**Kick-off memo: automatic tool changer for the eye surgery robot**

Our research group rehearses cataract operations on phantoms and pig eyes. Today someone swaps the robot's needle tool by hand and loses the alignment. We need a tool changer that stores the tools, loads one, feeds it toward the eye and turns it about its own axis. We will build 10 a year in our own workshop, with outside help where it pays.

**Tools**
- Four, up to 10 g each, with solid 1.2 x 40 mm needles and no tubes. Tools must survive the autoclave.
- Any tool loaded within 25 s.

**Motion and force**
- At least 65 mm of feed with a tool loaded; the tip reaches at least 75 mm ahead of the body.
- Depth repeatable within 0.5 mm, also after reversing.
- Endless rotation both ways, at least 1.5 turns a second.
- 6 N push and 3 N withdrawal at the tool, wet with saline or viscoelastic.
- A jam at 50 N along the feed or 0.06 N m about the tool axis does no damage.

**Power cut**
- Tools stay where they are at any tilt of the head. On restart the controller knows the feed and storage positions without moving anything.

**Interfaces**
- The arm's linkage takes the head by four eyes, two a side: bores 10 H7, 60 mm apart along the tool, 15 mm thick, 123 mm between inner faces. The tool axis lies in the plane of the bores, midway between the sides.
- Supply 12 V DC, 25 W. The cabinet's cable needs an 18-way panel socket with M15 x 1 thread.

**Limits**
- Body 350 mm long, 170 wide and 210 high, including anything that moves. Needles, and what the feed pushes out in front, do not count in the length.
- Mass 4 kg.
- Parts and outside work: 3,500 euros a unit.

# The design

**What the brief turns into**

The working push is only 6 N. The slide weighs about 0.25 kg, which adds 2.5 N when the head stands upright. The hard cases are the 50 N jam, the wet 3 N withdrawal and the power cut. Frame: x across, y from front to rear, z up from the underside.

**1. Store the tools on a wheel above the feed**

A straight rack of four tools at 20 mm pitch is 76.5 mm long. Parked beside a slide of 18 mm half width, it reaches 95 mm from the centre, against 85 allowed. A carousel with its axis 55.5 mm above the tool axis stays inside the base's width. A tool passing over the top reaches z 182, within 210.

The feed itself loads and strips the tools, so no gripper is needed. A hook swings round the tool's neck, and the slide pulls its sleeve off the shank. To load, the slide pushes the sleeve back on.

**2. Eight stops for four tools**

With stops only where a tool meets the feed, an arm would always stand in the slide's path. Eight stops of 45° give a parked position between tools. The nearest stored tool then clears the spin motor's mount by about 15 mm.

**3. Lock the wheel without current**

A bare stepper on the carousel is simplest. But 5 N on a hook already equals its 0.28 N m holding torque (0.28 / 0.0555), and less holds it with the power off. A geared servo with a brake would hold, but strains the price. A Geneva drive needs one plain stepper and two machined parts. Its pin moves the wheel for 135° of each driver turn, and a crescent locks it for the other 225°, so the motor's stopping error does not reach the tools.

At 32.5 mm centres the pin runs at 12.44 mm radius. At mid step, 0.2 N m at the motor gives 0.2 x 20.06 / 12.44 = 0.32 N m at the wheel. Snapping a hook over a neck against two ball plungers takes about 2 x 3.5 N x 0.45 (the slope at the ball) x 0.0555 m = 0.17 N m before friction.

**4. A feed that remembers its place**

A ball screw and stepper would repeat better, but needs bearings, a brake and homing. A bought 12 V screw actuator with 100 mm stroke has a potentiometer and should hold about 31 N unpowered. It is rated 24 N, with a 50 N peak. Changing a tool uses the first 23.5 mm, which leaves 76.5 mm for work.

It lies in a channel below and mostly behind the rail, 49 mm below the tool. In line behind the spin motor it would avoid that lever, but need a tall anchor and stand unprotected above the base. The 50 N jam therefore puts 2.5 N m on the guide, a 15 mm miniature rail with a 42 mm block. At full feed the block's front end is still 0.5 mm inside the rail's end.

Two legs straddle the rail and hold the rod's eye on a stepped pin. At 50 N over 34.3 mm between leg centres, the 4.22 mm pin sees 429 N mm / 7.4 mm³ = 58 MPa, well under the 190 MPa at which stainless 303 may yield.

**5. Spin the tool directly**

A 28 mm stepper carries the sleeve on its shaft, with no gears and no backlash. A 5 x 10 x 4 mm thrust bearing between sleeve and motor pilot takes the push past the rotor's bearings.

The shank is plain, 13.9 mm in two 14 mm steel lands, so it enters at any angle. Two silicone ribs press it against one side of the lands with an expected 16 N. Ribs and lands together carry about 35.5 N: the tool slips at 18 N dry (friction 0.5) and 3.6 N wet (0.1). A bayonet would hold better, but the hook would then have to stop the tool from turning. I accept friction for the turning and make the insert replaceable.

**6. Keep the pivots and the feed in one piece**

The base is milled from one 6061 block, with the four lugs left standing and their bores reamed at z 62.5, the height of the tool axis. Bolted lugs save metal but add four joints between arm and needle. The floor is 5 mm thick and has eight drains.

The height just closes: rail seat 29.5, block 16, mount foot 1.8, half motor 14.1. That is 61.4 against 62.5.

**7. Processes for ten a year**

- **Milled 6061, anodised:** base, bracket, both motor mounts, rail bearer, foot shims, anchor block, carousel. No die or casting pattern pays for these at this number. The actuator's anchor is a separate block because its cross hole could only be drilled through the base's side wall.
- **Sawn 6061:** the retract sensor's stand.
- **Turned:** pins, carousel shaft and Geneva driver in 303; sleeve and tool stems in 316 against saline; tool bodies in PPSU for the autoclave. The stems are pressed into the bodies hot, then the needles are glued into the stems with an epoxy that bears the autoclave.
- **Moulded silicone:** the sleeve's insert, in a simple two-part mould.
- **Printed PA12:** board cover, tool sensor stand, encoder holder. They carry little load.

**8. Bought parts and wiring**

- Two steppers (NEMA 17 and NEMA 11), actuator, rail and block, bronze bushes, needle thrust bearings, ball plungers, needles.
- An absolute magnetic encoder behind the carousel shaft, an inductive sensor for the retracted slide and a photoelectric one for a tool at the change position.
- The cabinet's cable ends in a socket in the rear wall. A junction board under a hood has seven plugs, no two alike. The spin motor's lead rolls in a 20 mm radius loop; the other leads stand still.

**9. Assembly**

1. Press the dowels into the base; fit socket, board and sensors.
2. On the bench, join bearer, rail, block, spin mount, motor, actuator and anchor block. Lower them in as one group and screw down.
3. Fit thrust bearing and sleeve, pushing the sleeve home before closing its set screw.
4. Screw the bracket down on its shims, which are faced to bring the hooks level with the sleeve.
5. Fit index mount, motor and driver.
6. Slide the carousel in from the front. Close the rear collar at 0.05 mm end play.
7. Fit encoder, leads and hood; teach the positions; load the tools.

**Service:** the insert comes out through the sleeve's mouth. The index mount's screws lie under its motor, so the motor comes off first.

**10. Check against the brief**

- **Four tools, 10 g:** four are stored; about 9.3 g each by volume, to be weighed. The autoclave is to be tested; PPSU and epoxy are chosen for it.
- **Change in 25 s:** to be tested. The farthest tool needs six driver turns at 2 s and 200 mm of feed at 32 mm/s, about 18 s.
- **Feed 65 mm, reach 75 mm:** met, 76.5 and 81 mm.
- **Depth within 0.5 mm:** missed after a reversal. Actuator repeatability of 0.4, its backlash of 0.25 and 0.1 in the pins can add to 0.75 mm. This is the price of the bought actuator. A spring of about 8 N, more than weight and withdrawal together, must draw the slide back: that leaves the 0.4 mm and loads the actuator with about 16.5 N in work, so the current limits for pushing, now 15 N and in a tool change 30 N, must rise by 8 N and those for pulling fall by as much. The spring's place, and its path over the 100 mm stroke, have to be worked out.
- **Rotation:** to be tested at 2 turns a second.
- **6 N push:** met: with 2.5 N of weight it takes 8.5 N, against a current limit of 15 N and 24 N rated.
- **3 N withdrawal, wet:** to be tested with a new insert, which should hold 3.6 N; missed with a worn one, which may fall to about 2 N. Shanks must be kept clean, and no sensor sees a slip during work. Spring balls in a thicker sleeve must snap into a ring groove of the shank; their force has to be worked out to hold 3 N wet, yet let go below 25 N dry.
- **Jam:** to be proof-loaded. The needle's tip may take the whole push, and even in a rigid stem 32 mm of free needle would buckle at π² x 193,000 x 0.102 / (4 x 32²), about 47 N. So the stem is steel, encloses 16 mm of the needle and leaves 24 mm free: 47 x (32 / 24)² = 84 N. The stem is (3.5 / 1.2)⁴ = 72 times as stiff as the needle and reaches 18 mm into the body, right through the plastic neck; its bending takes about 3 N off, the plastic round its root a little more. It costs about 2 g a tool. At 0.06 N m about the axis the needle sees 16 x 60 / (π x 1.2³) = 177 MPa of shear, and annealed 304 yields at about 120. It must be ordered hard-drawn, with a tensile yield above 310 MPa, and its joints proved at that torque. In a pull the tool slips by 22 N, below the spin motor's 25 N limit, which must still hold with the balls.
- **Power cut:** both positions are read at rest. Crescent and plungers hold the stored tools at every stop, the plungers with at least 2 x 2 N x 0.33 = 1.3 N against 0.1 N of weight; even a worn insert holds the loaded one with 2 N. In the middle of a step only the unpowered index motor holds the wheel; that and the actuator's unpowered hold are to be tested. The driver has no sensor of its own, so after a cut in its locked range its angle is found only by turning it until the wheel moves. Either it gets a sensor, or a search in which no arm can strike slide or tool has to be worked out.
- **Linkage eyes, socket:** met as drawn: 10 mm bores, to be reamed H7, 60 apart, 15 thick, 123 between inner faces, level with the tool axis; socket 18-way, M15 x 1.
- **Size:** met, 318 x 153 x 182 mm against 350 x 170 x 210; the guard may bring the length to 324 mm.
- **Mass:** estimated at 3.2 to 3.5 kg, to be weighed.
- **12 V, 25 W:** to be measured. The actuator takes 7.8 W, and feed and index never run together.
- **3,500 euros:** not costed. The bought actuator, ungeared steppers, Geneva drive and printed nylon parts serve it.

Other weak spots: a tool can be hung in backwards, since its flanges are alike. Unequal flanges, and a rim on the hooks that only the smaller one passes, have to be drawn. Stored needles stand 4.5 mm ahead of the base and can prick a hand. A guard must enclose them, and open for loading with the drives switched off; the 75 mm reach lets it stand only 6 mm ahead of the base, 1.5 mm past the tips, so its room has to be worked out, perhaps by a shorter nose on the shank. The base is open on top, so the guard must also keep fingers and splashes off the slide.

The model below has no guard, return spring or sleeve balls yet. All three hold up its release: the guard because of the hands, spring and balls because the brief is missed without them. Flanges and driver must be settled by then too.

design.py (build123d, millimetres) builds the pieces and their assembly, and ends with product, the parts list, where each made piece names the folder of its shop programs. Its other words: bodies: what moves as one, the first standing still; joins: how the copies of a body hold; joints: a tree, each at 0 in the pose drawn; after: joints that move first; holds_by: the pair that keeps a setting, or hand, or load; stops: copies that meet at the end of a range; couples: gears, screws, belts and cables; followers: pushed along until they touch; cables: drawn only; order: each copy with the way it comes from, and how far; show: about six seconds of the product at work; comes_out: pulls right out; pushed: stays until it is moved on; yearly: how many are made in a year; spec: the ratings, loads, sizes and flows of such a product; drives: what moves each axis; tools: tool points with their payload; unit: two parts of one bought reducer or screw. Part 1 of 3:

FILE: design.py
"""Tool changer of an eye surgery robot: base, feed slide with tool spindle, and a Geneva-indexed carousel of four tools.

x runs across the base, y from its front face to the rear, z up. Needles point to -y.
"""

from math import acos, cos, radians, sin, sqrt, tan
from typing import NamedTuple

from build123d import *


# Threads and fits
PITCH = {2: 0.4, 2.5: 0.45, 3: 0.5, 4: 0.7, 5: 0.8, 15: 1}
CLEARANCE = {2: 2.4, 2.5: 2.9, 3: 3.4, 4: 4.5, 5: 5.5}
PRESS = 0.02  # the seat of a dowel is reamed this much under size
SLIP = 0.02  # and a locating seat this much over
LEAD_IN = 0.3
RAMP = tan(radians(30))  # of the faces that guide a tool
DOWEL_D = 3
TAPPING_D, TAPPING_L, TAPPING_PILOT = 2.9, 13, 2.3  # screws in printed nylon
INSIDE_R = 2.5  # deep inside corners
OUTSIDE_R = 2

# Base
BASE_W, BASE_L, BASE_H, BASE_R = 153, 316, 30, 10
FLOOR = 5
RIM_SIDE, RIM_END = 15, 10
REBATE, REBATE_R, LEDGE = 4, 7, 5
LEDGE_Z = BASE_H - REBATE
WELL_X, WELL_Y = BASE_W / 2 - RIM_SIDE - LEDGE, RIM_END + LEDGE
CORNER_HOLES = [(sx * (BASE_W / 2 - RIM_SIDE - REBATE_R), y) for sx in (-1, 1) for y in (RIM_END + REBATE_R, BASE_L - RIM_END - REBATE_R)]
LUG_YS, LUG_Z, LUG_R, LUG_TAPER, LUG_BORE = (79, 139), 62.5, 10, 10, 10
PAD_X, PAD_Y, PAD_L = 25, 80, 35
PAD_ROOT_R = 6  # under the lugs
CHANNEL_Y, CHANNEL_LIP, CHANNEL_STEP_Y, CHANNEL_END_Y = 128, 2.5, 230, 287
TUBE_BAY, HOUSING_BAY, CHANNEL_WALL = 12.6, 18.6, 3.3
CHANNEL_W, ROD_NOTCH = HOUSING_BAY + 2 * CHANNEL_WALL, 9.5
DRAIN_D, WELL_DRAINS, CHANNEL_DRAINS = 4, (70, 142, 286), (134, 184, 234, 264, 293)  # along y; the channel has one at each end, since the head tilts
DRAINS = [(50, y) for y in WELL_DRAINS] + [(0, y) for y in CHANNEL_DRAINS]
BEARER_BOSS_X, BEARER_BOSS_L = 14, 3  # seats of the rail bearer

# Linear actuator: Actuonix L16, 100 mm stroke
ACTUATOR_Z, ANCHOR_Y = 13.5, 291.5
CLOSED_L, STROKE, EXTENSION = 168, 100, 67.5
EYE_W, EYE_R, EYE_BORE = 8, 4.5, 4.25
HOUSING_W, HOUSING_L, HOUSING_GAP, HOUSING_LOW, HOUSING_HIGH, HOUSING_STEP = 18, 50, 6, 8, 12, 10
SEAM_X, SEAM_W, STEP_BEVEL = 5, 0.3, 1.5
COVER_NOTCH_R, COVER_NOTCHES = 1.5, [(-7, 48), (-7, 7), (11, 45)]  # from the rear eye: upward and forward
TUBE_W, TUBE_BORE, TUBE_NOSE, TUBE_CAP = 12, 10.2, 159.5, 4
ROD_D, ROD_END_L = 9, 7
SCREW_D, SCREW_LEAD, NUT_L, SCREW_BEARING_L = 5, 5, 5, 4  # inside the actuator
NUT_HOME = TUBE_NOSE - TUBE_CAP - STROKE - NUT_L  # from the rear eye to the nut's back, rod in
GEARMOTOR = (12, 34, 10)
EYE_Y = ANCHOR_Y - CLOSED_L - EXTENSION

# Anchor block: the channel's end is a piece of its own, since no drill reaches its cross hole in the base
ANCHOR_FRONT_Y, ANCHOR_SEAT_Y, ANCHOR_PLAY = CHANNEL_END_Y - 1, BASE_L - WELL_Y - INSIDE_R, 0.1
EYE_BAY, EYE_BAY_END_Y = 8.5, 296.5
CHEEK_T = (CHANNEL_W - EYE_BAY) / 2
ANCHOR_SCREWS, ANCHOR_THREAD = [(x, 19) for x in (-8.4, 8.4)], 8.5  # x and z; they draw it back onto its seat on the rear wall

# Each plastic eye rides unclamped on a stepped pin, which lies in two reamed seats and is kept by a DIN 6799 clip: 0.05 of play an eye
EYE_PIN_SEATS, EYE_PIN_JOURNAL, EYE_PIN_HEAD = (4.5, 4), EYE_BORE - 0.03, (7, 1.5)
EYE_PIN_FLOAT, EYE_PIN_TIP, EYE_PIN_CENTRE = 0.15, 1.2, 1.5
E_CLIP_D, E_CLIP_T, E_CLIP_MOUTH, E_CLIP_GROOVE = 7, 0.6, 2.7, (3.2, 0.65)

# Guide: MGN15 rail and MGN15C block
RAIL_W, RAIL_H, RAIL_PITCH, RAIL_SINK, RAIL_END = 15, 10, 40, 4.5, 15
RAIL_Y, RAIL_L = 12, 153
RACE_Z, RACE_R = 7, 1.6
RAIL_HOLES = [RAIL_Y + RAIL_L - RAIL_END - k * RAIL_PITCH for k in range(4)]
BLOCK_W, BLOCK_L, BLOCK_STEEL, BLOCK_H, BLOCK_GAP, BLOCK_HOLES, BLOCK_THREAD = 32, 42, 26.7, 16, 4, (25, 20), 4
BLOCK_Y = EYE_Y + BLOCK_HOLES[1] / 2

# Rail bearer and foot shims carry the rail and the bracket in the rebate; the shims are faced to bring the hooks level with the sleeve
BEARER_W, BEARER_T, BEARER_Y0, BEARER_Y1, BEARER_EAR, BEARER_KERB, BEARER_RIB_H = 19, 3.5, 10.5, 175, 10, 0.5, 5
BEARER_RIB_W, BEARER_RIB_Y = ROD_NOTCH - 0.1, 19
BEARER_SCREWS = [(x, y) for y in (14, BEARER_Y1 - BEARER_EAR / 2) for x in (-10.5, 10.5)]
BEARER_DOWEL = (0, 14)
RAIL_Z = LEDGE_Z + BEARER_T

# Both motor mounts are milled from solid, with a bored seat for the motor's pilot
PLATE_T, PLATE_R, MOUNT_FOOT, PILOT_RECESS = 2, 2, 1.8, 0.6

# Spin mount: its legs straddle the guide block freely; a kerb, held against the block's datum side while the screws are closed, squares the spindle to the rail
TOOL_Z = LUG_Z
MOUNT_Y, MOUNT_W, MOUNT_L, MOUNT_TOP, SPIN_RECESS_D = EYE_Y - 11, 32, 35, 15.5, 23.5
KERB_X, LEG_PLAY = BLOCK_W / 2, 0.15
LEG_X, LEG_T, LEG_W, LEG_TIP = KERB_X + LEG_PLAY, 2, 14.5, 5
KERB_H, TAIL_W, TAIL_Y = 3, 7, 46  # the tail carries the post for the motor's lead
MOUNT_Z = RAIL_Z + BLOCK_H
LEGS_W = 2 * (LEG_X + LEG_T)
SPACER_D, SPACER_BORE, SPACER_L = 6.35, 4.3, 11.9  # loose on the pin, they keep the rod's eye in the middle

# Sleeve and tool: the rear flange stops on the sleeve's face, and the insert presses the shank against two lands, which takes out its play
SLEEVE_D, SLEEVE_L, SLEEVE_Y = 18, 26.5, EYE_Y - 44.5
HUB_D, SLEEVE_HUB_L = 12, 6.5
SLEEVE_BORE, SLEEVE_MOUTH, SLEEVE_LIP_L, SLEEVE_DEPTH, VENT_D, VENT_AT, SLEEVE_SCREW_AT = 14, 0.8, 4, 19.2, 1.5, 18, 23.5
# A thrust ball bearing F5-10M in the hub takes the feed's push to the motor's front cap, past the rotor's own bearings
SPINDLE_BEARING_D, SPINDLE_BEARING_T, SPINDLE_RACE, SPINDLE_BALL, HUB_RECESS_D = 10, 4, 1.1, 2, 10.4
INSERT_D, INSERT_L, INSERT_BORE = 16.4, 8.5, 14.4
RIBS, RIB_W, RIB_SQUEEZE, RIB_SPREAD = 2, 0.8, 0.45, 70  # at 50 Shore A they press with 16 N together; an insert passes if a dry tool slips at 15 to 22 N
FLANGE_D, FLANGE_L, NECK_D, NECK_L = 16.5, 5, 7, 10
SHANK_D, SHANK_L = SLEEVE_BORE - 0.1, 19  # 0.04 of play is left at the limits, warm and after the autoclave
SHANK_NOSE = (2.2, 3.8)
STEM_D, STEM_L, STEM_IN = 3.5, 16, 18  # of steel, and rooted right through the plastic neck
STEM_HOLE, ROOT_GROOVES = STEM_D - 0.05, (2, 4.5)  # the stem is pressed in hot, and the plastic closes into its grooves
NEEDLE_D, NEEDLE_POINT, NEEDLE_OUT, NEEDLE_IN = 1.2, 2, 24, 16  # with 32 free, a jam at the tip would buckle it
NEEDLE_HOLE = NEEDLE_D + 0.05  # room for the glue
STEM_TIP = 2 * FLANGE_L + NECK_L + STEM_L

# Carousel and Geneva drive
STATIONS, STEPS, TOOL_CIRCLE = 4, 8, 55.5
CENTRES = 32.5
WHEEL_R, CRANK_R = CENTRES * cos(radians(180 / STEPS)), CENTRES * sin(radians(180 / STEPS))
ENGAGED = 90 - 180 / STEPS  # the pin is in a slot for this angle on either side of the line of centres
CAROUSEL_Y, CAROUSEL_Z = 41, TOOL_Z + TOOL_CIRCLE
DISC_T, ARM_T, ARM_W, ARM_ROOT_R, GENEVA_T, CAROUSEL_T = 10, 9, 13, 1.6, 4.5, 15
HOOK_SEAT, HOOK_WALL, HOOK_TIP, HOOK_TIP_R = NECK_D / 2 + 0.03, 3, 4.3, 1.2
HOOK_END = TOOL_CIRCLE + HOOK_SEAT + HOOK_WALL
JAW_FLARE = 0.6  # the inner jaw falls back from the neck's circular path
JAW_TAPER, JAW_TAPER_RUN = 1.3, (-4, 14)  # both faces of the jaws are ramped to find the tool's groove
PLUNGER_D, PLUNGER_L, PLUNGER_BALL, PLUNGER_STROKE = 2.5, 5, 2, 0.65  # two in each hook keep the tool square on its seat
PLUNGER_MOUTH, PLUNGER_OFFSET, PLUNGER_PITCH = TOOL_CIRCLE - NECK_D / 2 - 0.25, 1.4, 5
PLUNGER_HOLE, PLUNGER_DEPTH = PLUNGER_D + 0.05, HOOK_END - PLUNGER_MOUTH + PLUNGER_L  # through the hook's outer wall into the arm
PLUNGER_ZS = [(side * PLUNGER_PITCH - ARM_T) / 2 for side in (1, -1)]
GENEVA_SLOT, LOCK_R, LOCK_PLAY, RELIEF_PLAY = DOWEL_D + 0.2, 8, 0.06, 0.4
DRIVER_D, DRIVER_T, DRIVER_HUB_L, CRESCENT_H = 30, 5, 9, 5
PIN_SEAT, PIN_PILOT = 3, 2.5  # the drive pin stops on the step between them
DRIVER_GAP = 1  # behind the flange of a stored tool that passes over the top
DRIVER_Y, DRIVER_Z = CAROUSEL_Y + NECK_L + FLANGE_L + DRIVER_GAP, CAROUSEL_Z + CENTRES
SHAFT_D, SHAFT_PLAY, SHAFT_SEAT, SHAFT_THREAD = 10, 0.03, 9, 10
SHAFT_FLAT, KEY_D, KEY_L = 4, 9.5, 3  # a flat at the shaft's front clocks it to the hooks
COLLAR_D, COLLAR_L, COLLAR_FLAT_L, SHAFT_TAIL, END_PLAY = 16, 6, 5, 0.5, 0.05  # the collar is closed on the thrust bearings over a feeler
THRUST_D, THRUST_WASHER, THRUST_CAGE = 24, 1, 2  # AXK 1024 with AS 1024 washers
THRUST_T = THRUST_CAGE + 2 * THRUST_WASHER
BUSH_D, BUSH_L, BUSH_OVER, BUSH_FLANGE_D, BUSH_FLANGE = 13, 16, 0.04, 16, 1.5  # ISO 2795 flanged, s7 in an H7 bore

# Bracket; sizes from the underside of its feet and its front face
FOOT_X, FOOT_T, LEG_IN, LEG_OUT = 54, 5, 19.5, 24
ARCH_Z, ARCH_R, BEAM_T, KNEE_Z = 49.5, 6, 5, 51
HEAD_X, HEAD_Z, HEAD_BLEND, BRACKET_H = 14, 76.5, 10, 96.5
WINDOW = [(2.3, ARCH_Z + BEAM_T), (17.5, ARCH_Z + BEAM_T), (10.5, 73), (2.3, 69)]
BOSS_FRONT, BOSS_REAR, BOSS_Z = 20 - BUSH_FLANGE, 5 - BUSH_FLANGE, CAROUSEL_Z - BASE_H
BOSS_D = 16.8
FOOT_MIDDLE, FOOT_PITCH = (40.5, PAD_L / 2), (18, 19)
FOOT_HOLES = [(sx * FOOT_MIDDLE[0] + i * FOOT_PITCH[0] / 2, FOOT_MIDDLE[1] + j * FOOT_PITCH[1] / 2) for sx in (-1, 1) for i in (-1, 1) for j in (-1, 1)]
FOOT_THREAD = 9
BESIDE_LUGS = [(x, PAD_Y + y) for x, y in FOOT_HOLES if abs(x) > FOOT_MIDDLE[0] and y < FOOT_MIDDLE[1]]  # drilled and tapped from below
FOOT_DOWELS, FOOT_DOWEL_IN, FOOT_DOWEL_OUT = [(sx * FOOT_MIDDLE[0], FOOT_MIDDLE[1]) for sx in (-1, 1)], 5.5, 2.8
TOP_HOLES = [(x, y) for x in (-9.5, 9.5) for y in (6, 30)]
TOP_DOWELS, TOP_DOWEL_IN = [(x, 18) for x in (-9.5, 9.5)], 4.3  # they locate the index mount
HOLDER_HOLES = [(x, BOSS_Z - 13.5) for x in (-5.5, 5.5)]
CLIP_HOLE = (19.5, 50.5)
INDEX_PLATE_W, INDEX_PLATE_LOW, INDEX_NECK_R, INDEX_RECESS_D = 43, 20.4, 1.6, 25.5
COLLAR_Y = PAD_Y + PAD_L + BOSS_REAR + BUSH_FLANGE + THRUST_T + END_PLAY
SHAFT_Y0, SHAFT_Y1 = CAROUSEL_Y + CAROUSEL_T - SHAFT_SEAT, COLLAR_Y + COLLAR_L + SHAFT_TAIL

# P-clips as screwed shut, 0.2 under their leads; the spin motor's lead rolls in a loop between two small ones
CLIP_T, CLIP_W = 0.8, 6
CLIP_BORE, CLIP_REACH, LOOP_CLIP_BORE, LOOP_CLIP_REACH = 5.8, 7, 2.8, 5.3
LOOP_CLIP_R = LOOP_CLIP_BORE / 2 + CLIP_T
POST_H, LOOP_X = 15, 10
POST_AT, LOOP_Z = (LOOP_X - LOOP_CLIP_REACH, TAIL_Y), MOUNT_Z + MOUNT_FOOT + POST_H + LOOP_CLIP_R

# Absolute encoder behind the carousel's shaft; its holder is measured from the shaft's axis on the bracket's rear face
MAGNET_D, MAGNET_L, ENCODER_D, ENCODER_T, ENCODER_GAP, GLUE_GAP = 4, 4, 8, 3, 1, 0.1
ENCODER_Y = SHAFT_Y1 + ENCODER_GAP - PAD_Y - PAD_L
HOLDER_W, HOLDER_FOOT, HOLDER_WEB, HOLDER_NECK, HOLDER_WALL = 18, 3, (-23, -16.5), 6.5, 2
HOLDER_CLIP = (LOOP_X - LOOP_CLIP_R, 15, sum(HOLDER_WEB) / 2)

# Retract sensor: the right leg's flat side passes its face. Its stand slides in two slots of the floor and is clamped from below,
# where it switches 1.5 before the stroke's end: the sleeve is then 2.5 clear of a stripped tool
SENSOR_W, SENSOR_L, SENSOR_HOLES, SENSOR_GAP, SENSOR_COVERED = 8, 26, (12, 20), 0.7, 4.5
SENSOR_AT = (LEG_X + LEG_T + SENSOR_GAP, ANCHOR_Y - CLOSED_L + LEG_W / 2 - SENSOR_COVERED + SENSOR_W / 2)
SENSOR_PITCH, SENSOR_TRAVEL, SENSOR_RECESS = SENSOR_HOLES[1] - SENSOR_HOLES[0], 4, (15, 11, 2)
RETRACT_STAND_L, RETRACT_STAND_H, RETRACT_STAND_AT = 16, 15, (SENSOR_AT[0] + sum(SENSOR_HOLES) / 2, SENSOR_AT[1])
SENSOR_Z = FLOOR + RETRACT_STAND_H

# Tool sensor: it looks up at the front flange of a tool at the change position, 5 beside the needle
TOOL_SENSOR_SIZE, TOOL_SENSOR_HOLES = (22, 8, 13), [(-7.5, -9.5), (7.5, -9.5)]
TOOL_SENSOR_AT, TOOL_SENSOR_TILT = (35, CAROUSEL_Y - (NECK_L - ARM_T + FLANGE_L) / 2, 24), 37
STAND_AT = (TOOL_SENSOR_AT[0], TOOL_SENSOR_AT[1] + TOOL_SENSOR_SIZE[1] / 2)
STAND_OUTLINE, STAND_T, STAND_L, STAND_FOOT, STAND_HOLES = [(-6, 0), (17, 0), (17, 20, 4), (8, 20, 4), (-6, 10, 4)], 6, 17, 3, [(-1.5, 12), (12.5, 12)]

# Junction board under its cover, and the socket for the cabinet's cable in the rear wall
BOARD_W, BOARD_L, BOARD_T, BOARD_R, BOARD_AT = 24, 120, 1.6, 2, (42, 214)
BOARD_SCREWS, COVER_SCREWS = [(x, -1) for x in (-8, 8)], [(x, y) for x in (-8, 8) for y in (-46, 44)]
BOARD_HOLES = BOARD_SCREWS + COVER_SCREWS
STANDOFF_H, STANDOFF_STUD = 6, 4.5
STANDOFF_THREAD = {STANDOFF_H: 4, POST_H: 6}
COVER_WALL, COVER_H, COVER_ROOM, COVER_PLAY, COVER_BOSS_D, PLUG_OUT = 1.5, 10.5, 4, 0.5, 6.5, 2.5
SOCKET_THREAD, SOCKET_FLANGE, SOCKET_AT = 15, (20, 2), (36.5, BASE_L, 15)


class Series(NamedTuple):
    name: str
    pitch: float
    rows: int
    ends: float
    depth: float
    height: float
    amps: float


class Lead(NamedTuple):
    d: float
    series: Series
    ways: int
    mouth: tuple
    turn: float

    @property
    def width(self):
        """Of its header; the plug is 1.6 narrower."""
        return self.series.pitch * self.ways / self.series.rows + self.series.ends


# Side-entry headers at the board's edges. No two are alike, so each plug fits one only
XH, PH, PHD = Series("XH", 2.5, 1, 2.4, 11.5, 6.1, 3), Series("PH", 2, 1, 1.9, 7.6, 4.8, 2), Series("PHD", 2, 2, 1.9, 9.5, 5, 3)
LEADS = {
    "Retract": Lead(2, PH, 3, (-6, -BOARD_L / 2), 0),
    "Tool": Lead(2, PH, 4, (5, -BOARD_L / 2), 0),
    "Encoder": Lead(2, PH, 5, (-BOARD_W / 2, -35), -90),
    "Actuator": Lead(2.5, XH, 5, (-BOARD_W / 2, -14), -90),
    "Index": Lead(3, XH, 4, (-BOARD_W / 2, 10.5), -90),
    "Spin": Lead(3, XH, 6, (-BOARD_W / 2, 30.5), -90),
    "Main": Lead(5, PHD, 18, (0, BOARD_L / 2), 180),
}


class Stepper(NamedTuple):
    frame: float
    length: float
    cap: float
    stator: float
    cap_corner: float
    stator_corner: float
    holes: float
    screw: float
    thread: float
    shaft: float
    rotor: float
    grommet: tuple


NEMA17 = Stepper(frame=42.3, length=34, cap=9, stator=14.5, cap_corner=4, stator_corner=6.5, holes=31, screw=3, thread=4.5, shaft=20, rotor=22, grommet=(10, 0))
NEMA11 = Stepper(frame=28.2, length=32, cap=7, stator=16, cap_corner=1.8, stator_corner=1.8, holes=23, screw=2.5, thread=3.5, shaft=15, rotor=13, grommet=(LOOP_X, LOOP_Z - TOOL_Z))
PILOT_D, PILOT_H, MOTOR_SHAFT_D, MOTOR_FLAT = 22, 2, 5, 0.5
PILOT_PLAY, MOTOR_SHAFT_PLAY = 0.02, 0.01  # in H7 seats
MOTOR_BEARING_D, MOTOR_BEARING_W, GROMMET_H = 16, 5, 2
SPINDLE_TRACK_R = (SPINDLE_BEARING_D + MOTOR_SHAFT_D) / 4
# The sleeve stops on its thrust bearing, 0.5 short of the shaft's end; the driver stops on the end of its shaft
HUB_END_Y = SLEEVE_Y + SLEEVE_L + SLEEVE_HUB_L
HUB_RECESS_L = HUB_END_Y - (MOUNT_Y + PLATE_T - PILOT_H - SPINDLE_BEARING_T)
SLEEVE_SHAFT_L = HUB_END_Y - (MOUNT_Y + PLATE_T - NEMA11.shaft) + 0.5
DRIVER_SHAFT_L = DRIVER_Y + DRIVER_T + DRIVER_HUB_L - (PAD_Y + PLATE_T - NEMA17.shaft)

ON_Z = (Align.CENTER, Align.CENTER, Align.MIN)
UNDER_Z = (Align.CENTER, Align.CENTER, Align.MAX)


def outline(corners):
    """A face from corners (x, y) or (x, y, radius)."""
    arcs = []
    for k, (x, y, *radius) in enumerate(corners):
        here = Vector(x, y)
        back, on = ((Vector(*corners[(k + step) % len(corners)][:2]) - here).normalized() for step in (-1, 1))
        half, r = acos(max(-1, min(1, back.dot(on)))) / 2, radius[0] if radius else 0
        arcs.append((here + back * (r / tan(half)), here + (back + on).normalized() * (r / sin(half) - r), here + on * (r / tan(half))) if r else (here,) * 3)
    edges = []
    for (start, middle, end), (following, _, _) in zip(arcs, arcs[1:] + arcs[:1]):
        if (end - start).length > 1e-6:
            edges.append(Edge.make_three_point_arc(start, middle, end))
        if (following - end).length > 1e-6:
            edges.append(Edge.make_line(end, following))
    face = Face(Wire(edges))
    return face if face.normal_at().Z > 0 else -face


def both_sides(half):
    """The corners of a symmetric outline from those of its right half."""
    return half + [(-x, *rest) for x, *rest in reversed(half)]


def turned(profile):
    """A solid of revolution about z from its (radius, z) corners."""
    with BuildPart() as body:
        with BuildSketch(Plane.XZ):
            add(outline(profile))
        revolve(axis=Axis.Z)
    return body.part


def tapped(size, depth):
    """A blind tapped hole down from z = 0, drilled three pitches deeper."""
    core, deep = (size - PITCH[size]) / 2, depth + 3 * PITCH[size]
    return turned([(0, 0), (size / 2, 0), (size / 2, -depth), (core, -depth), (core, -deep), (0, -deep - 0.3 * core)])


def drilled(d, depth):
    """A blind hole down from z = 0, with the point of its drill."""
    return turned([(0, 0), (d / 2, 0), (d / 2, -depth), (0, -depth - 0.3 * d)])


def reamed(d, depth):
    """A blind reamed hole down from z = 0, with its lead-in and the end of its pilot hole."""
    pilot = round(d - 0.2, 1) / 2
    return turned([(0, 0), (d / 2 + LEAD_IN, 0), (d / 2, -LEAD_IN), (d / 2, -depth), (pilot, -depth), (pilot, -depth - 0.7), (0, -depth - 0.7 - 0.3 * pilot)])


def bored(d, depth):
    """A flat-bottomed seat down from z = 0, with its lead-in."""
    return turned([(0, 0), (d / 2 + LEAD_IN, 0), (d / 2, -LEAD_IN), (d / 2, -depth), (0, -depth)])


def ring(outside, bore, length):
    with BuildPart() as body:
        Cylinder(outside / 2, length, align=ON_Z)
        Hole(bore / 2)
    return body.part


# Made pieces


def make_base():
    boss = REBATE_R + INSIDE_R
    narrow, wide = TUBE_BAY / 2 + CHANNEL_WALL, CHANNEL_W / 2
    seat_y, ramp = BEARER_SCREWS[-1][1], BEARER_BOSS_X - narrow
    far, step = BASE_L - WELL_Y, wide - narrow
    well = [
        (BEARER_BOSS_X - 1.5, WELL_Y + BEARER_BOSS_L, OUTSIDE_R), (BEARER_BOSS_X + 1.5, WELL_Y, INSIDE_R),
        (WELL_X - boss, WELL_Y, INSIDE_R), (WELL_X - boss, WELL_Y + boss, REBATE_R), (WELL_X, WELL_Y + boss, INSIDE_R),
        (WELL_X, PAD_Y, PAD_ROOT_R), (PAD_X, PAD_Y, OUTSIDE_R), (PAD_X, PAD_Y + PAD_L, OUTSIDE_R), (WELL_X, PAD_Y + PAD_L, PAD_ROOT_R),
        (WELL_X, far - boss, INSIDE_R), (WELL_X - boss, far - boss, REBATE_R), (WELL_X - boss, far, INSIDE_R),
        (wide, far, INSIDE_R), (wide, CHANNEL_STEP_Y, OUTSIDE_R), (narrow, CHANNEL_STEP_Y - step, INSIDE_R),
        (narrow, seat_y + BEARER_BOSS_L + ramp, INSIDE_R), (BEARER_BOSS_X, seat_y + BEARER_BOSS_L, OUTSIDE_R),
        (BEARER_BOSS_X, seat_y - BEARER_BOSS_L, OUTSIDE_R), (narrow, seat_y - BEARER_BOSS_L - ramp, INSIDE_R),
        (narrow, CHANNEL_Y, 1.5),
    ]
    bays = [
        (TUBE_BAY / 2, CHANNEL_Y + CHANNEL_LIP, INSIDE_R), (TUBE_BAY / 2, CHANNEL_STEP_Y, OUTSIDE_R), (HOUSING_BAY / 2, CHANNEL_STEP_Y + step, INSIDE_R),
        (HOUSING_BAY / 2, CHANNEL_END_Y),
    ]
    lean = radians(LUG_TAPER)
    crown = LUG_R * tan(radians(45) - lean / 2)
    root = crown + (LUG_Z + LUG_R - BASE_H) * tan(lean)
    lug = both_sides([(root + 5, BASE_H - 1), (root + 5, BASE_H), (root, BASE_H, INSIDE_R), (crown, LUG_Z + LUG_R, LUG_R)])
    with BuildPart() as base:
        with BuildSketch(), Locations((0, BASE_L / 2)):
            RectangleRounded(BASE_W, BASE_L, BASE_R)
        extrude(amount=BASE_H)
        # Linkage lugs, a pair on each side wall
        with BuildSketch(Plane.YZ.offset(BASE_W / 2 - RIM_SIDE), Plane.YZ.offset(-BASE_W / 2)), Locations(*[(y, 0) for y in LUG_YS]):
            add(outline(lug))
        extrude(amount=RIM_SIDE)
        with Locations(Plane.YZ), Locations(*[(y, LUG_Z) for y in LUG_YS]):
            Hole(LUG_BORE / 2)
        # Rebate, well, actuator channel and the anchor block's gap
        with BuildSketch(Plane.XY.offset(LEDGE_Z)), Locations((0, BASE_L / 2)):
            RectangleRounded(BASE_W - 2 * RIM_SIDE, BASE_L - 2 * RIM_END, REBATE_R)
        extrude(amount=REBATE, mode=Mode.SUBTRACT)
        with BuildSketch(Plane.XY.offset(FLOOR)):
            add([outline(both_sides(well)), outline(both_sides(bays))])
            add(outline(both_sides([(wide, CHANNEL_END_Y), (wide, ANCHOR_SEAT_Y)])))
        extrude(amount=LEDGE_Z - FLOOR, mode=Mode.SUBTRACT)
        with BuildSketch(Plane.XZ.offset(-CHANNEL_Y)), Locations((0, LEDGE_Z)):
            SlotCenterToCenter(2 * (LEDGE_Z - ACTUATOR_Z), ROD_NOTCH, rotation=90)
        extrude(amount=-CHANNEL_LIP - 1, mode=Mode.SUBTRACT)
        # Holes of the rear wall
        with Locations(*[Pos(x, BASE_L, z) * Rot(90, 0, 0) for x, z in ANCHOR_SCREWS]):
            Hole(CLEARANCE[3] / 2, depth=BASE_L - ANCHOR_SEAT_Y)
        with Locations(Pos(SOCKET_AT) * Rot(90, 0, 0)):
            Hole(SOCKET_THREAD / 2, depth=WELL_Y)
        # Screw and dowel holes
        with Locations((0, 0, LEDGE_Z)):
            with Locations(*CORNER_HOLES):
                add(tapped(5, 10), mode=Mode.SUBTRACT)
            with Locations(*BEARER_SCREWS):
                add(tapped(3, 7), mode=Mode.SUBTRACT)
            with Locations(BEARER_DOWEL):
                add(reamed(DOWEL_D - PRESS, FOOT_DOWEL_IN), mode=Mode.SUBTRACT)
            with Locations((0, PAD_Y)), Locations(*FOOT_HOLES):
                add(tapped(4, FOOT_THREAD), mode=Mode.SUBTRACT)
            with Locations((0, PAD_Y)), Locations(*FOOT_DOWELS):
                add(reamed(DOWEL_D - PRESS, FOOT_DOWEL_IN), mode=Mode.SUBTRACT)
        with Locations(*BESIDE_LUGS), Locations(Rot(180, 0, 0)):
            add(drilled(CLEARANCE[4], LEDGE_Z - FOOT_THREAD), mode=Mode.SUBTRACT)
        with Locations(*floor_holes()):
            Hole(3 / 2, depth=FLOOR)
        with Locations(*DRAINS):
            Hole(DRAIN_D / 2, depth=FLOOR)
        # Slots of the retract sensor's stand, and the recess for their screws' heads
        with BuildSketch(), Locations(RETRACT_STAND_AT), GridLocations(SENSOR_PITCH, 0, 2, 1):
            SlotCenterToCenter(SENSOR_TRAVEL, CLEARANCE[3], rotation=90)
        extrude(amount=FLOOR, mode=Mode.SUBTRACT)
        with BuildSketch(), Locations(RETRACT_STAND_AT):
            RectangleRounded(*SENSOR_RECESS[:2], INSIDE_R)
        extrude(amount=SENSOR_RECESS[2], mode=Mode.SUBTRACT)
    return base.part


def floor_holes():
    """M3 through the floor, for the board and the tool sensor"""
    return [(at[0] + x, at[1] + y) for at, holes in ((BOARD_AT, BOARD_HOLES), (STAND_AT, STAND_HOLES)) for x, y in holes]


def make_anchor_block():
    """The origin is the middle of the actuator's rear eye. Its nose lies between the channel's walls, its back on the seat."""
    half, nose = CHANNEL_W / 2, (HOUSING_BAY - ANCHOR_PLAY) / 2
    front, shoulder, bay_end, back = (y - ANCHOR_Y for y in (ANCHOR_FRONT_Y, CHANNEL_END_Y + ANCHOR_PLAY, EYE_BAY_END_Y, ANCHOR_SEAT_Y))
    with BuildPart() as block:
        with BuildSketch(Plane.XY.offset(FLOOR - ACTUATOR_Z)):
            add(outline(both_sides([(EYE_BAY / 2, bay_end), (EYE_BAY / 2, front), (nose, front), (nose, shoulder), (half, shoulder), (half, back)])))
        extrude(amount=LEDGE_Z - FLOOR)
        with Locations(*[Pos(x, back, z - ACTUATOR_Z) * Rot(-90, 0, 0) for x, z in ANCHOR_SCREWS]):
            add(tapped(3, ANCHOR_THREAD), mode=Mode.SUBTRACT)
        add(eye_pin_seats(CHANNEL_W), mode=Mode.SUBTRACT)
    return block.part


def eye_pin_seats(width):
    """The two seats of an eye's pin, in line along x through a fork of that width; the larger is on the right."""
    with BuildPart() as seats:
        for d, turn in zip(EYE_PIN_SEATS, (90, -90)):
            with Locations(Rot(0, turn, 0)):
                Cylinder(d / 2, width / 2, align=ON_Z)
    return seats.part


def eye_pin_steps(width, cheek):
    """(radius, z) from the tip to the head, which bears at z = 0, for a fork of that width and thickness of cheek."""
    (large, small), journal = ((d - SLIP) / 2 for d in EYE_PIN_SEATS), EYE_PIN_JOURNAL / 2
    tip, first, second = -width - EYE_PIN_FLOAT - E_CLIP_GROOVE[1] - EYE_PIN_TIP, cheek - width + LEAD_IN, LEAD_IN - cheek
    return [
        (small - LEAD_IN, tip), (small, tip + LEAD_IN), (small, first - (journal - small) / RAMP), (journal, first),
        (journal, second - (large - journal) / RAMP), (large, second), (large, 0), (EYE_PIN_HEAD[0] / 2, 0), (EYE_PIN_HEAD[0] / 2, EYE_PIN_HEAD[1]),
    ]


def eye_pin(width, cheek):
    steps = eye_pin_steps(width, cheek)
    tip = steps[0][1]
    with BuildPart() as pin:
        add(turned([(0, tip + EYE_PIN_CENTRE / 2 / RAMP), (EYE_PIN_CENTRE / 2, tip), *steps, (0, EYE_PIN_HEAD[1])]))
        with Locations((0, 0, tip + EYE_PIN_TIP)):
            add(ring(E_CLIP_D, *E_CLIP_GROOVE), mode=Mode.SUBTRACT)
    return pin.part


def make_anchor_pin():
    return eye_pin(CHANNEL_W, CHEEK_T)


def make_rod_pin():
    return eye_pin(LEGS_W, LEG_T)


def make_retract_stand():
    with BuildPart() as stand:
        Box(RETRACT_STAND_L, SENSOR_W, RETRACT_STAND_H, align=ON_Z)
        with GridLocations(SENSOR_PITCH, 0, 2, 1):
            Hole(3 / 2)
    return stand.part


def make_bracket():
    half = [(LEG_IN, ARCH_Z, ARCH_R), (LEG_IN, 0), (FOOT_X, 0), (FOOT_X, FOOT_T), (LEG_OUT, FOOT_T, INSIDE_R), (LEG_OUT, KNEE_Z), (HEAD_X, HEAD_Z, HEAD_BLEND), (HEAD_X, BRACKET_H, 1)]
    rear = Plane((0, PAD_L, 0), x_dir=(-1, 0, 0), z_dir=(0, 1, 0))
    with BuildPart() as bracket:
        with BuildSketch(Plane.XZ):
            add(outline(both_sides(half)))
            add([outline([(side * x, z, INSIDE_R) for x, z in WINDOW]) for side in (-1, 1)], mode=Mode.SUBTRACT)
        extrude(amount=-PAD_L)
        # Bearing boss, reamed through for two flanged bushes
        with BuildSketch(Plane.XZ.offset(BOSS_FRONT)), Locations((0, BOSS_Z)):
            Circle(BOSS_D / 2)
        extrude(amount=-(BOSS_FRONT + PAD_L + BOSS_REAR))
        with Locations(Plane.XZ), Locations((0, BOSS_Z)):
            Hole(BUSH_D / 2)
        chamfer(bracket.edges().filter_by(GeomType.CIRCLE).filter_by(lambda edge: abs(edge.radius - BUSH_D / 2) < 1e-3), LEAD_IN)
        with Locations(*FOOT_HOLES):
            Hole(CLEARANCE[4] / 2, depth=FOOT_T + 1)
        with Locations(*FOOT_DOWELS), Locations(Rot(180, 0, 0)):
            add(reamed(DOWEL_D + SLIP, FOOT_DOWEL_OUT), mode=Mode.SUBTRACT)
        with Locations((0, 0, BRACKET_H)), Locations(*TOP_HOLES):
            add(tapped(3, 6), mode=Mode.SUBTRACT)
        with Locations((0, 0, BRACKET_H)), Locations(*TOP_DOWELS):
            add(reamed(DOWEL_D - PRESS, TOP_DOWEL_IN), mode=Mode.SUBTRACT)
        with Locations(rear), Locations(*HOLDER_HOLES):
            add(tapped(2, 6), mode=Mode.SUBTRACT)
        with Locations(rear), Locations((-CLIP_HOLE[0], CLIP_HOLE[1])):
            add(tapped(2.5, 6.5), mode=Mode.SUBTRACT)
    return bracket.part


def make_foot_shim():
    with BuildPart() as shim:
        with BuildSketch():
            RectangleRounded(2 * (FOOT_X - FOOT_MIDDLE[0]), PAD_L, 1)
        extrude(amount=REBATE)
        with GridLocations(*FOOT_PITCH, 2, 2):
            Hole(CLEARANCE[4] / 2)
        Hole(CLEARANCE[3] / 2)
    return shim.part


def make_rail_bearer():
    ear, waist = BEARER_BOSS_X, BEARER_W / 2
    front, rear = BEARER_Y0 + BEARER_EAR - 2, BEARER_Y1 - BEARER_EAR + 1
    half = [(ear, BEARER_Y0, 1), (ear, front, 1), (waist, front + ear - waist, 6), (waist, rear - ear + waist, 6), (ear, rear, 1), (ear, BEARER_Y1, 1)]
    with BuildPart() as bearer:
        with BuildSketch():
            add(outline(both_sides(half)))
        extrude(amount=BEARER_T + BEARER_KERB)
        # The rail lies between two kerbs; the rib centres the bearer in the channel's notch
        with Locations((0, BEARER_Y1 / 2, BEARER_T)):
            Box(RAIL_W + 0.05, BEARER_Y1, BEARER_KERB, align=ON_Z, mode=Mode.SUBTRACT)
        with BuildSketch(), Locations((0, (BEARER_RIB_Y + rear) / 2)):
            RectangleRounded(BEARER_RIB_W, rear - BEARER_RIB_Y, 3)
        extrude(amount=-BEARER_RIB_H)
        with Locations(*BEARER_SCREWS):
            Hole(CLEARANCE[3] / 2)
        with Locations(BEARER_DOWEL):
            Hole((DOWEL_D + SLIP) / 2)
        with Locations(*[(0, y) for y in RAIL_HOLES]):
            Hole(3 / 2)
    return bearer.part


def jaw_tapers():
    """Where each ramp's foot runs along x, half a millimetre off the leading edges of a hook's two jaws."""
    edge = Pos(TOOL_CIRCLE - HOOK_SEAT - JAW_FLARE, HOOK_TIP + 1.5) * Rot(0, 0, -6)
    return [Rot(0, 0, angle) * edge for angle in HOOK_ANGLES]


def make_carousel():
    """Front face at z = 0, Geneva wheel behind it. Each hook opens anticlockwise, and seats the neck on the tool circle."""
    side, inner, outer = ARM_W / 2, TOOL_CIRCLE - HOOK_SEAT, TOOL_CIRCLE + HOOK_SEAT
    arm = [
        (0, -side), (HOOK_END, -side, side), (HOOK_END, HOOK_TIP, HOOK_TIP_R), (outer, HOOK_TIP, HOOK_TIP_R),
        (outer, -HOOK_SEAT, HOOK_SEAT), (inner, -HOOK_SEAT, HOOK_SEAT), (inner - JAW_FLARE, HOOK_TIP + 1, HOOK_TIP_R), (inner - 10, side, 10), (0, side),
    ]
    start, end = JAW_TAPER_RUN
    with BuildPart() as ramp:
        with BuildSketch(Plane.YZ.offset(start)):
            add(outline([(0, -JAW_TAPER), (JAW_TAPER / RAMP, 0), (0, JAW_TAPER), (-JAW_TAPER / RAMP, 0)]))
        extrude(amount=end - start)
        with Locations(Pos(start, 0) * Rot(0, 0, 90)):
            add(turned([(0, -JAW_TAPER), (JAW_TAPER / RAMP, 0), (0, JAW_TAPER)]))
    with BuildPart() as carousel:
        with BuildSketch() as star, Locations(Rot(0, 0, 45)):
            Circle(WHEEL_R)
            with PolarLocations(0, STATIONS):
                add(outline(arm))
            fillet([v for v in star.vertices() if abs(Vector(v).length - WHEEL_R) < 1e-3], ARM_ROOT_R)
        extrude(amount=-ARM_T)
        with Locations(*jaw_tapers()), Locations((0, 0, 0), (0, 0, -ARM_T)):
            add(ramp.part, mode=Mode.SUBTRACT)
        Cylinder(WHEEL_R, DISC_T, rotation=(0, 0, 45), align=UNDER_Z)
        with BuildSketch(Plane.XY.offset(-DISC_T)):
            Circle(WHEEL_R)
            with PolarLocations(CENTRES, STEPS):
                Circle(LOCK_R + LOCK_PLAY, mode=Mode.SUBTRACT)
            with PolarLocations(CENTRES, STEPS, 180 / STEPS):
                SlotCenterToCenter(2 * (CRANK_R + 0.3), GENEVA_SLOT, mode=Mode.SUBTRACT)
        extrude(amount=-GENEVA_T)
        Cylinder(THRUST_D / 2, CAROUSEL_T, align=UNDER_Z)
        # Shaft seat, with a flat at its floor, and its countersunk screw
        with Locations(Pos(0, 0, -CAROUSEL_T) * Rot(180, 0, 0)):
            add(bored(SHAFT_D, SHAFT_SEAT - KEY_L), mode=Mode.SUBTRACT)
        with BuildSketch(Plane.XY.offset(SHAFT_SEAT - CAROUSEL_T)) as key:
            Circle(SHAFT_D / 2)
            with Locations((-SHAFT_FLAT - SLIP, 0)):
                Rectangle(SHAFT_D, SHAFT_D, align=(Align.MAX, Align.CENTER), mode=Mode.SUBTRACT)
            fillet(key.vertices().group_by(Axis.X)[0], 1.7)
        extrude(amount=-KEY_L, mode=Mode.SUBTRACT)
        CounterSinkHole(CLEARANCE[5] / 2, 2.24 * 5 / 2, counter_sink_angle=90)
        with PolarLocations(0, STATIONS, 45), Locations(*[Pos(HOOK_END, PLUNGER_OFFSET, z) * Rot(0, 90, 0) for z in PLUNGER_ZS]):
            add(drilled(PLUNGER_HOLE, PLUNGER_DEPTH), mode=Mode.SUBTRACT)
    return carousel.part


def shaft_flats():
    """From and to along the shaft: the flat under the collar's set screw, and the one that clocks the carousel."""
    collar, length = SHAFT_TAIL + COLLAR_L / 2, SHAFT_Y1 - SHAFT_Y0
    return (collar - COLLAR_FLAT_L / 2, collar + COLLAR_FLAT_L / 2), (length - KEY_L - LEAD_IN, length)


def make_carousel_shaft():
    """The rear end, with the encoder's magnet, is at z = 0."""
    r, key, (shoulder, length) = (SHAFT_D - SHAFT_PLAY) / 2, KEY_D / 2, shaft_flats()[1]
    with BuildPart() as shaft:
        add(turned([(0, 0), (r - LEAD_IN, 0), (r, LEAD_IN), (r, shoulder - (r - key)), (key, shoulder), (key, length - LEAD_IN), (key - LEAD_IN, length), (0, length)]))
        for start, end in shaft_flats():
            with Locations((-SHAFT_FLAT, 0, start)):
                Box(r, SHAFT_D, end - start, align=(Align.MAX, Align.CENTER, Align.MIN), mode=Mode.SUBTRACT)
        with Locations((0, 0, length)):
            add(tapped(5, SHAFT_THREAD), mode=Mode.SUBTRACT)
        with Locations(Rot(180, 0, 0)):
            add(bored(MAGNET_D + GLUE_GAP, MAGNET_L), mode=Mode.SUBTRACT)
    return shaft.part


def make_geneva_driver():
    """Face of the disc at z = 0, the crescent in front of it, the pin's hole toward +y."""
    back = -DRIVER_T - DRIVER_HUB_L
    with BuildPart() as driver:
        Cylinder(DRIVER_D / 2, DRIVER_T, align=UNDER_Z)
        Cylinder(HUB_D / 2, -back, align=UNDER_Z)  # hub
        chamfer(driver.edges().sort_by(Axis.Z)[0], LEAD_IN)
        with BuildSketch():
            Circle(LOCK_R)
            with Locations((0, CENTRES)):
                Circle(WHEEL_R + RELIEF_PLAY, mode=Mode.SUBTRACT)
        extrude(amount=CRESCENT_H)
        chamfer(driver.faces().sort_by(Axis.Z)[-1].edges(), 0.5)
        with Locations((0, CRANK_R)):
            CounterBoreHole(PIN_PILOT / 2, (DOWEL_D - PRESS) / 2, PIN_SEAT)
        with Locations(Pos(0, 0, back) * Rot(180, 0, 0)):
            add(bored(MOTOR_SHAFT_D, DRIVER_SHAFT_L), mode=Mode.SUBTRACT)
        with Locations(Pos(0, 0, back + DRIVER_HUB_L / 2) * Rot(0, -90, 0)):
            Cylinder(3 / 2, HUB_D / 2, align=ON_Z, mode=Mode.SUBTRACT)
    return driver.part


def motor_plate(half_outline, motor, axis, recess):
    """The upright of a mount, from y = 0 to the motor's face."""
    with BuildPart() as plate:
        with BuildSketch(Plane.XZ):
            add(outline(both_sides(half_outline)))
        extrude(amount=-PLATE_T)
        with Locations(Pos(0, PLATE_T, axis) * Rot(-90, 0, 0)):
            add(bored(PILOT_D, PLATE_T), mode=Mode.SUBTRACT)
        with Locations(Plane.XZ), Locations((0, axis)):
            Hole(recess / 2, depth=PILOT_RECESS)
            with GridLocations(motor.holes, motor.holes, 2, 2):
                Hole(CLEARANCE[motor.screw] / 2)
    return plate.part


def make_index_mount():
    """Its dowelled foot and the pilot's seat give the Geneva centres."""
    axis, half = DRIVER_Z - BASE_H - BRACKET_H, INDEX_PLATE_W / 2
    low = axis - INDEX_PLATE_LOW
    with BuildPart() as mount:
        Box(2 * HEAD_X, PAD_L, MOUNT_FOOT, align=(Align.CENTER, Align.MIN, Align.MIN))
        with Locations(*TOP_HOLES):
            Hole(CLEARANCE[3] / 2)
        with Locations(*TOP_DOWELS):
            Hole((DOWEL_D + SLIP) / 2)
        add(motor_plate([(HEAD_X, 0), (HEAD_X, low, INDEX_NECK_R), (half, low, PLATE_R), (half, axis + half, PLATE_R)], NEMA17, axis, INDEX_RECESS_D))
    return mount.part


def make_spin_mount():
    """A saddle on the block: the motor's plate above, two legs down to the actuator's rod."""
    axis, eye_y, eye_z = TOOL_Z - MOUNT_Z, EYE_Y - MOUNT_Y, ACTUATOR_Z - MOUNT_Z
    half, outside, tip, leg_front = MOUNT_W / 2, LEG_X + LEG_T, eye_z - LEG_TIP, eye_y - LEG_W / 2
    with BuildPart() as mount:
        with BuildSketch(Plane.XZ.offset(-eye_y)):
            add(outline(both_sides([(LEG_X, 0), (LEG_X, tip), (outside, tip), (outside, MOUNT_FOOT, 1.5)])))
        extrude(amount=LEG_W / 2, both=True)
        fillet(mount.edges().filter_by(Axis.X).group_by(Axis.Z)[0], PLATE_R)
        Box(MOUNT_W, MOUNT_L, MOUNT_FOOT, align=(Align.CENTER, Align.MIN, Align.MIN))
        with BuildSketch(Plane.XZ.offset(-leg_front)):
            add(outline([(0, 0), (0, MOUNT_FOOT), (-outside, MOUNT_FOOT, 1.5), (-outside, -KERB_H), (-KERB_X, -KERB_H), (-KERB_X, 0)]))
        extrude(amount=leg_front - MOUNT_L)
        with Locations((0, BLOCK_Y - MOUNT_Y)), GridLocations(*BLOCK_HOLES, 2, 2):
            Hole(CLEARANCE[3] / 2, depth=MOUNT_FOOT)
        with Locations((0, eye_y, eye_z)):
            add(eye_pin_seats(LEGS_W), mode=Mode.SUBTRACT)
        # Tail, with a tapped boss behind the block
        with Locations((POST_AT[0], MOUNT_L)):
            Box(TAIL_W, TAIL_Y - MOUNT_L, MOUNT_FOOT, align=(Align.CENTER, Align.MIN, Align.MIN))
        with Locations((*POST_AT, MOUNT_FOOT)):
            Box(TAIL_W, TAIL_W, MOUNT_FOOT + KERB_H, align=UNDER_Z)
            Hole(3 / 2)
        add(motor_plate([(half, 0), (half, axis + MOUNT_TOP, PLATE_R)], NEMA11, axis, SPIN_RECESS_D))
    return mount.part


def make_sleeve():
    """Mouth at z = 0, hub behind."""
    r, hub, land, seat = SLEEVE_D / 2, HUB_D / 2, SLEEVE_BORE / 2, INSERT_D / 2
    back, seat_end = -SLEEVE_L - SLEEVE_HUB_L, -SLEEVE_LIP_L - INSERT_L
    with BuildPart() as sleeve:
        add(turned([
            (land + SLEEVE_MOUTH, 0), (r - 0.2, 0), (r, -0.2), (r, LEAD_IN - SLEEVE_L), (r - LEAD_IN, -SLEEVE_L), (hub, -SLEEVE_L), (hub, back + 0.2), (hub - 0.2, back),
            (0, back), (0, -SLEEVE_DEPTH), (land, -SLEEVE_DEPTH), (land, seat_end), (seat, seat_end), (seat, -SLEEVE_LIP_L), (land, -SLEEVE_LIP_L), (land, -SLEEVE_MOUTH / RAMP),
        ]))
        with Locations(Pos(0, 0, back) * Rot(180, 0, 0)):
            add(bored(HUB_RECESS_D, HUB_RECESS_L), mode=Mode.SUBTRACT)
            with Locations((0, 0, -HUB_RECESS_L)):
                add(bored(MOTOR_SHAFT_D, SLEEVE_SHAFT_L - HUB_RECESS_L), mode=Mode.SUBTRACT)
        with Locations(Pos(0, 0, -SLEEVE_SCREW_AT) * Rot(0, -90, 0)):
            Cylinder(3 / 2, r, align=ON_Z, mode=Mode.SUBTRACT)
        with Locations(Pos(0, 0, -VENT_AT) * Rot(0, -90, 0)):
            Cylinder(VENT_D / 2, r, align=ON_Z, mode=Mode.SUBTRACT)
    return sleeve.part


def make_sleeve_insert():
    """A silicone liner with ribs on one side, drawn into the shank by their squeeze once it lies on the lands."""
    crest = SHANK_D - SLEEVE_BORE / 2 - RIB_SQUEEZE
    with BuildPart() as insert:
        with BuildSketch():
            Circle(INSERT_D / 2)
            Circle(INSERT_BORE / 2, mode=Mode.SUBTRACT)
            with PolarLocations(crest, RIBS, 180 - RIB_SPREAD / 2, RIB_SPREAD, endpoint=True):
                SlotOverall(INSERT_D / 2 - crest - 0.2, RIB_W, align=(Align.MIN, Align.CENTER))
        extrude(amount=-INSERT_L)
    return insert.part


def make_tool_body():
    """The shoulder that stops on the sleeve is at z = 0, the stem's hole opens toward +z."""
    shank, flange, neck = SHANK_D / 2, FLANGE_D / 2, NECK_D / 2
    groove, face = FLANGE_L + NECK_L, 2 * FLANGE_L + NECK_L
    with BuildPart() as body:
        add(turned([
            (0, -SHANK_L), (shank - SHANK_NOSE[0], -SHANK_L), (shank, SHANK_NOSE[1] - SHANK_L), (shank, 0), (flange, 0),
            (flange, FLANGE_L - LEAD_IN), (flange - LEAD_IN, FLANGE_L), (neck, FLANGE_L), (neck, groove), (flange - LEAD_IN, groove), (flange, groove + LEAD_IN),
            (flange, face), (0, face),
        ]))
        with Locations((0, 0, face)):
            add(drilled(STEM_HOLE, STEM_IN), mode=Mode.SUBTRACT)
    return body.part


def root_grooves(r):
    """Corners of the grooves in the root of a stem or needle."""
    return [corner for z in ROOT_GROOVES for corner in ((r, z), (r - 0.12, z), (r, z + 0.8))]


def make_stem():
    """Its root is at z = 0, the needle's hole opens toward +z."""
    r, length = STEM_D / 2, STEM_IN + STEM_L
    with BuildPart() as stem:
        add(turned([(0, 0), (r - 0.1, 0), (r, LEAD_IN), *root_grooves(r), (r, length - LEAD_IN), (r - LEAD_IN, length), (0, length)]))
        with Locations((0, 0, length)):
            add(drilled(NEEDLE_HOLE, NEEDLE_IN), mode=Mode.SUBTRACT)
    return stem.part


def make_encoder_holder():
    """Its foot rides on the bracket's rear boss, its web passes under the thrust bearing, and its arm stands behind the shaft."""
    low, high = HOLDER_WEB
    head, length = ENCODER_D / 2 + HOLDER_WALL, ENCODER_Y + ENCODER_T + HOLDER_WALL
    with BuildPart() as holder:
        with BuildSketch(Plane.XZ):
            add(outline(both_sides([(HOLDER_W / 2, low, 1), (HOLDER_W / 2, -head, 1)])))
            Circle(BOSS_D / 2 + 0.1, mode=Mode.SUBTRACT)
            with Locations(*[(x, z - BOSS_Z) for x, z in HOLDER_HOLES]):
                Circle(CLEARANCE[2] / 2, mode=Mode.SUBTRACT)
        extrude(amount=-HOLDER_FOOT)
        with BuildSketch(Plane.XZ):
            add(outline(both_sides([(HOLDER_CLIP[0], low), (HOLDER_CLIP[0], high)])))
        extrude(amount=-length)
        with BuildSketch(Plane.XZ.offset(-ENCODER_Y)):
            Circle(head)
            add(outline(both_sides([(HOLDER_NECK / 2, high), (HOLDER_NECK / 2, 0)])))
        extrude(amount=ENCODER_Y - length)
        # Seat of the encoder with a notch for its lead, and the pilot hole of the loop's clip
        with BuildSketch(Plane.XZ.offset(-ENCODER_Y)):
            Circle(ENCODER_D / 2 + GLUE_GAP)
            Rectangle(2 * head, LEADS["Encoder"].d + 0.5, align=(Align.MIN, Align.CENTER))
        extrude(amount=-ENCODER_T, mode=Mode.SUBTRACT)
        with Locations(Pos(HOLDER_CLIP) * Rot(0, 90, 0)):
            Hole(TAPPING_PILOT / 2)
    return holder.part


def make_sensor_stand():
    """The origin is on the floor, under the tool sensor's lens and at its rear side."""
    lens = Pos(0, TOOL_SENSOR_AT[2] - FLOOR) * Rot(0, 0, TOOL_SENSOR_TILT)
    with BuildPart() as stand:
        with BuildSketch(Plane.XZ):
            add(outline(STAND_OUTLINE))
            with Locations(lens), Locations(*TOOL_SENSOR_HOLES):
                Circle(TAPPING_PILOT / 2, mode=Mode.SUBTRACT)
        extrude(amount=-STAND_T)
        (left, _), (right, _) = STAND_OUTLINE[:2]
        with BuildSketch():
            add(outline([(left, STAND_T), (right, STAND_T), (right, STAND_L, 3), (left, STAND_L, 3)]))
            with Locations(*STAND_HOLES):
                Circle(CLEARANCE[3] / 2, mode=Mode.SUBTRACT)
        extrude(amount=STAND_FOOT)
    return stand.part


def header_place(lead):
    """On the board: the middle of a header's mouth, which opens toward -y."""
    return Pos(*lead.mouth, BOARD_T) * Rot(0, 0, lead.turn)


def make_board_cover():
    """A hood against splashes. Its skirt ends just above the floor, and is notched as wide and high as each header, so that the wires run straight out."""
    left, right, end, skirt = -BOARD_W / 2 - COVER_ROOM, BOARD_W / 2 + COVER_PLAY, BOARD_L / 2 + COVER_ROOM, COVER_PLAY - STANDOFF_H
    with BuildPart() as cover:
        with BuildSketch(Plane.XY.offset(skirt)), Locations(((left + right) / 2, 0)):
            RectangleRounded(right - left + 2 * COVER_WALL, 2 * (end + COVER_WALL), BOARD_R + COVER_WALL)
        extrude(amount=COVER_H - skirt)
        fillet(cover.edges().group_by(Axis.Z)[-1], COVER_WALL)
        with BuildSketch(Plane.XY.offset(skirt)), Locations(((left + right) / 2, 0)):
            RectangleRounded(right - left, 2 * end, BOARD_R)
        extrude(amount=COVER_H - COVER_WALL - skirt, mode=Mode.SUBTRACT)
        with Locations((0, 0, BOARD_T)), Locations(*COVER_SCREWS):
            Cylinder(COVER_BOSS_D / 2, COVER_H - COVER_WALL - BOARD_T, align=ON_Z)
            Hole(CLEARANCE[3] / 2)
        for lead in LEADS.values():
            with BuildSketch(Plane(header_place(lead) * Pos(0, -PLUG_OUT, 0) * Rot(90, 0, 0))):
                add(outline(both_sides([(lead.width / 2, -COVER_H), (lead.width / 2, lead.series.height, 1)])))
            extrude(amount=COVER_ROOM, mode=Mode.SUBTRACT)
    return cover.part


def make_junction_board():
    with BuildPart() as board:
        with BuildSketch():
            RectangleRounded(BOARD_W, BOARD_L, BOARD_R)
        extrude(amount=BOARD_T)
        with Locations(*BOARD_HOLES):
            Hole(3.2 / 2)
    return board.part


# Hybrid steppers: mounting face at z = 0


def motor_section(motor, corner):
    half = motor.frame / 2
    return outline(both_sides([(half - corner, -half), (half, corner - half), (half, half - corner), (half - corner, half)]))


def motor_bearing_places(motor):
    return PILOT_H - 1.5 - MOTOR_BEARING_W, 1.5 - motor.length


def make_motor_front_cap(motor):
    with BuildPart() as cap:
        extrude(motor_section(motor, motor.cap_corner), amount=-motor.cap)
        chamfer(cap.faces().sort_by(Axis.Z)[-1].edges(), 0.4)
        Cylinder((PILOT_D - PILOT_PLAY) / 2, PILOT_H, align=ON_Z)
        Hole(MOTOR_SHAFT_D / 2 + 0.5)
        with Locations((0, 0, motor_bearing_places(motor)[0])):
            Cylinder(MOTOR_BEARING_D / 2, MOTOR_BEARING_W, align=ON_Z, mode=Mode.SUBTRACT)
            Cylinder(motor.frame / 2 - 2, motor.cap, align=UNDER_Z, mode=Mode.SUBTRACT)
        with GridLocations(motor.holes, motor.holes, 2, 2):
            Hole(motor.screw / 2, depth=motor.thread)
    return cap.part


def motor_slots(motor, margin=0):
    """The eight winding slots between the stator's poles."""
    with BuildSketch() as slots:
        Circle(motor.frame / 2 - 2.5 - margin)
        Circle(motor.rotor / 2 + 1.5 + margin, mode=Mode.SUBTRACT)
        with PolarLocations(0, 4, angular_range=180):
            Rectangle(motor.frame, motor.rotor / 5 + 2 * margin, mode=Mode.SUBTRACT)
    return slots.sketch


def make_motor_stator(motor):
    with BuildPart() as stator:
        with BuildSketch(Plane.XY.offset(-motor.cap)):
            add(motor_section(motor, motor.stator_corner))
            Circle(motor.rotor / 2 + 0.15, mode=Mode.SUBTRACT)
            add(motor_slots(motor), mode=Mode.SUBTRACT)
        extrude(amount=-motor.stator)
    return stator.part


def make_motor_winding(motor):
    with BuildPart() as winding:
        with BuildSketch(Plane.XY.offset(-motor.cap)):
            add(motor_slots(motor, 0.2))
        extrude(amount=-motor.stator)
        with Locations((0, 0, -motor.cap), (0, 0, -motor.cap - motor.stator - 2)):
            add(ring(motor.frame - 5.2, motor.rotor + 3.2, 2))
    return winding.part


def make_motor_rear_cap(motor):
    with BuildPart() as cap:
        with BuildSketch(Plane.XY.offset(-motor.length)):
            add(motor_section(motor, motor.cap_corner))
        extrude(amount=motor.length - motor.cap - motor.stator)
        with Locations((0, 0, motor_bearing_places(motor)[1] + MOTOR_BEARING_W)):
            Cylinder(MOTOR_BEARING_D / 2, MOTOR_BEARING_W, align=UNDER_Z, mode=Mode.SUBTRACT)
            Cylinder(motor.frame / 2 - 2, motor.cap, align=ON_Z, mode=Mode.SUBTRACT)
        Hole(MOTOR_SHAFT_D / 2 + 0.5)
        with Locations((*motor.grommet, -motor.length)):
            Cylinder(2.5, GROMMET_H, align=UNDER_Z)
    return cap.part


def make_motor_rotor(motor):
    """Two iron cups with the magnet between them, on a shaft whose flat faces -x."""
    r, cup, middle = (MOTOR_SHAFT_D - MOTOR_SHAFT_PLAY) / 2, motor.rotor / 2, -motor.cap - motor.stator / 2
    front, rear = motor_bearing_places(motor)
    front_cup, rear_cup, shoulder = -motor.cap, -motor.cap - motor.stator, rear + MOTOR_BEARING_W
    with BuildPart() as rotor:
        add(turned([
            (0, motor.shaft), (r - LEAD_IN, motor.shaft), (r, motor.shaft - LEAD_IN), (r, front), (r + 1, front), (r + 1, front_cup),
            (cup, front_cup), (cup, middle + 1), (cup - 1, middle + 1), (cup - 1, middle - 1), (cup, middle - 1), (cup, rear_cup),
            (r + 1, rear_cup), (r + 1, shoulder), (r, shoulder), (r, rear), (0, rear),
        ]))
        with Locations((MOTOR_FLAT - MOTOR_SHAFT_D / 2, 0, PILOT_H + 1)):
            Box(1, MOTOR_SHAFT_D, motor.shaft, align=(Align.MAX, Align.CENTER, Align.MIN), mode=Mode.SUBTRACT)
    return rotor.part


def make_motor_bearing():
    with BuildPart() as bearing:
        add(ring(MOTOR_BEARING_D, MOTOR_SHAFT_D + 0.04, MOTOR_BEARING_W))
        with Locations((0, 0, 0), (0, 0, MOTOR_BEARING_W - 0.3)):
            add(ring(13.5, 8.5, 0.3), mode=Mode.SUBTRACT)
    return bearing.part
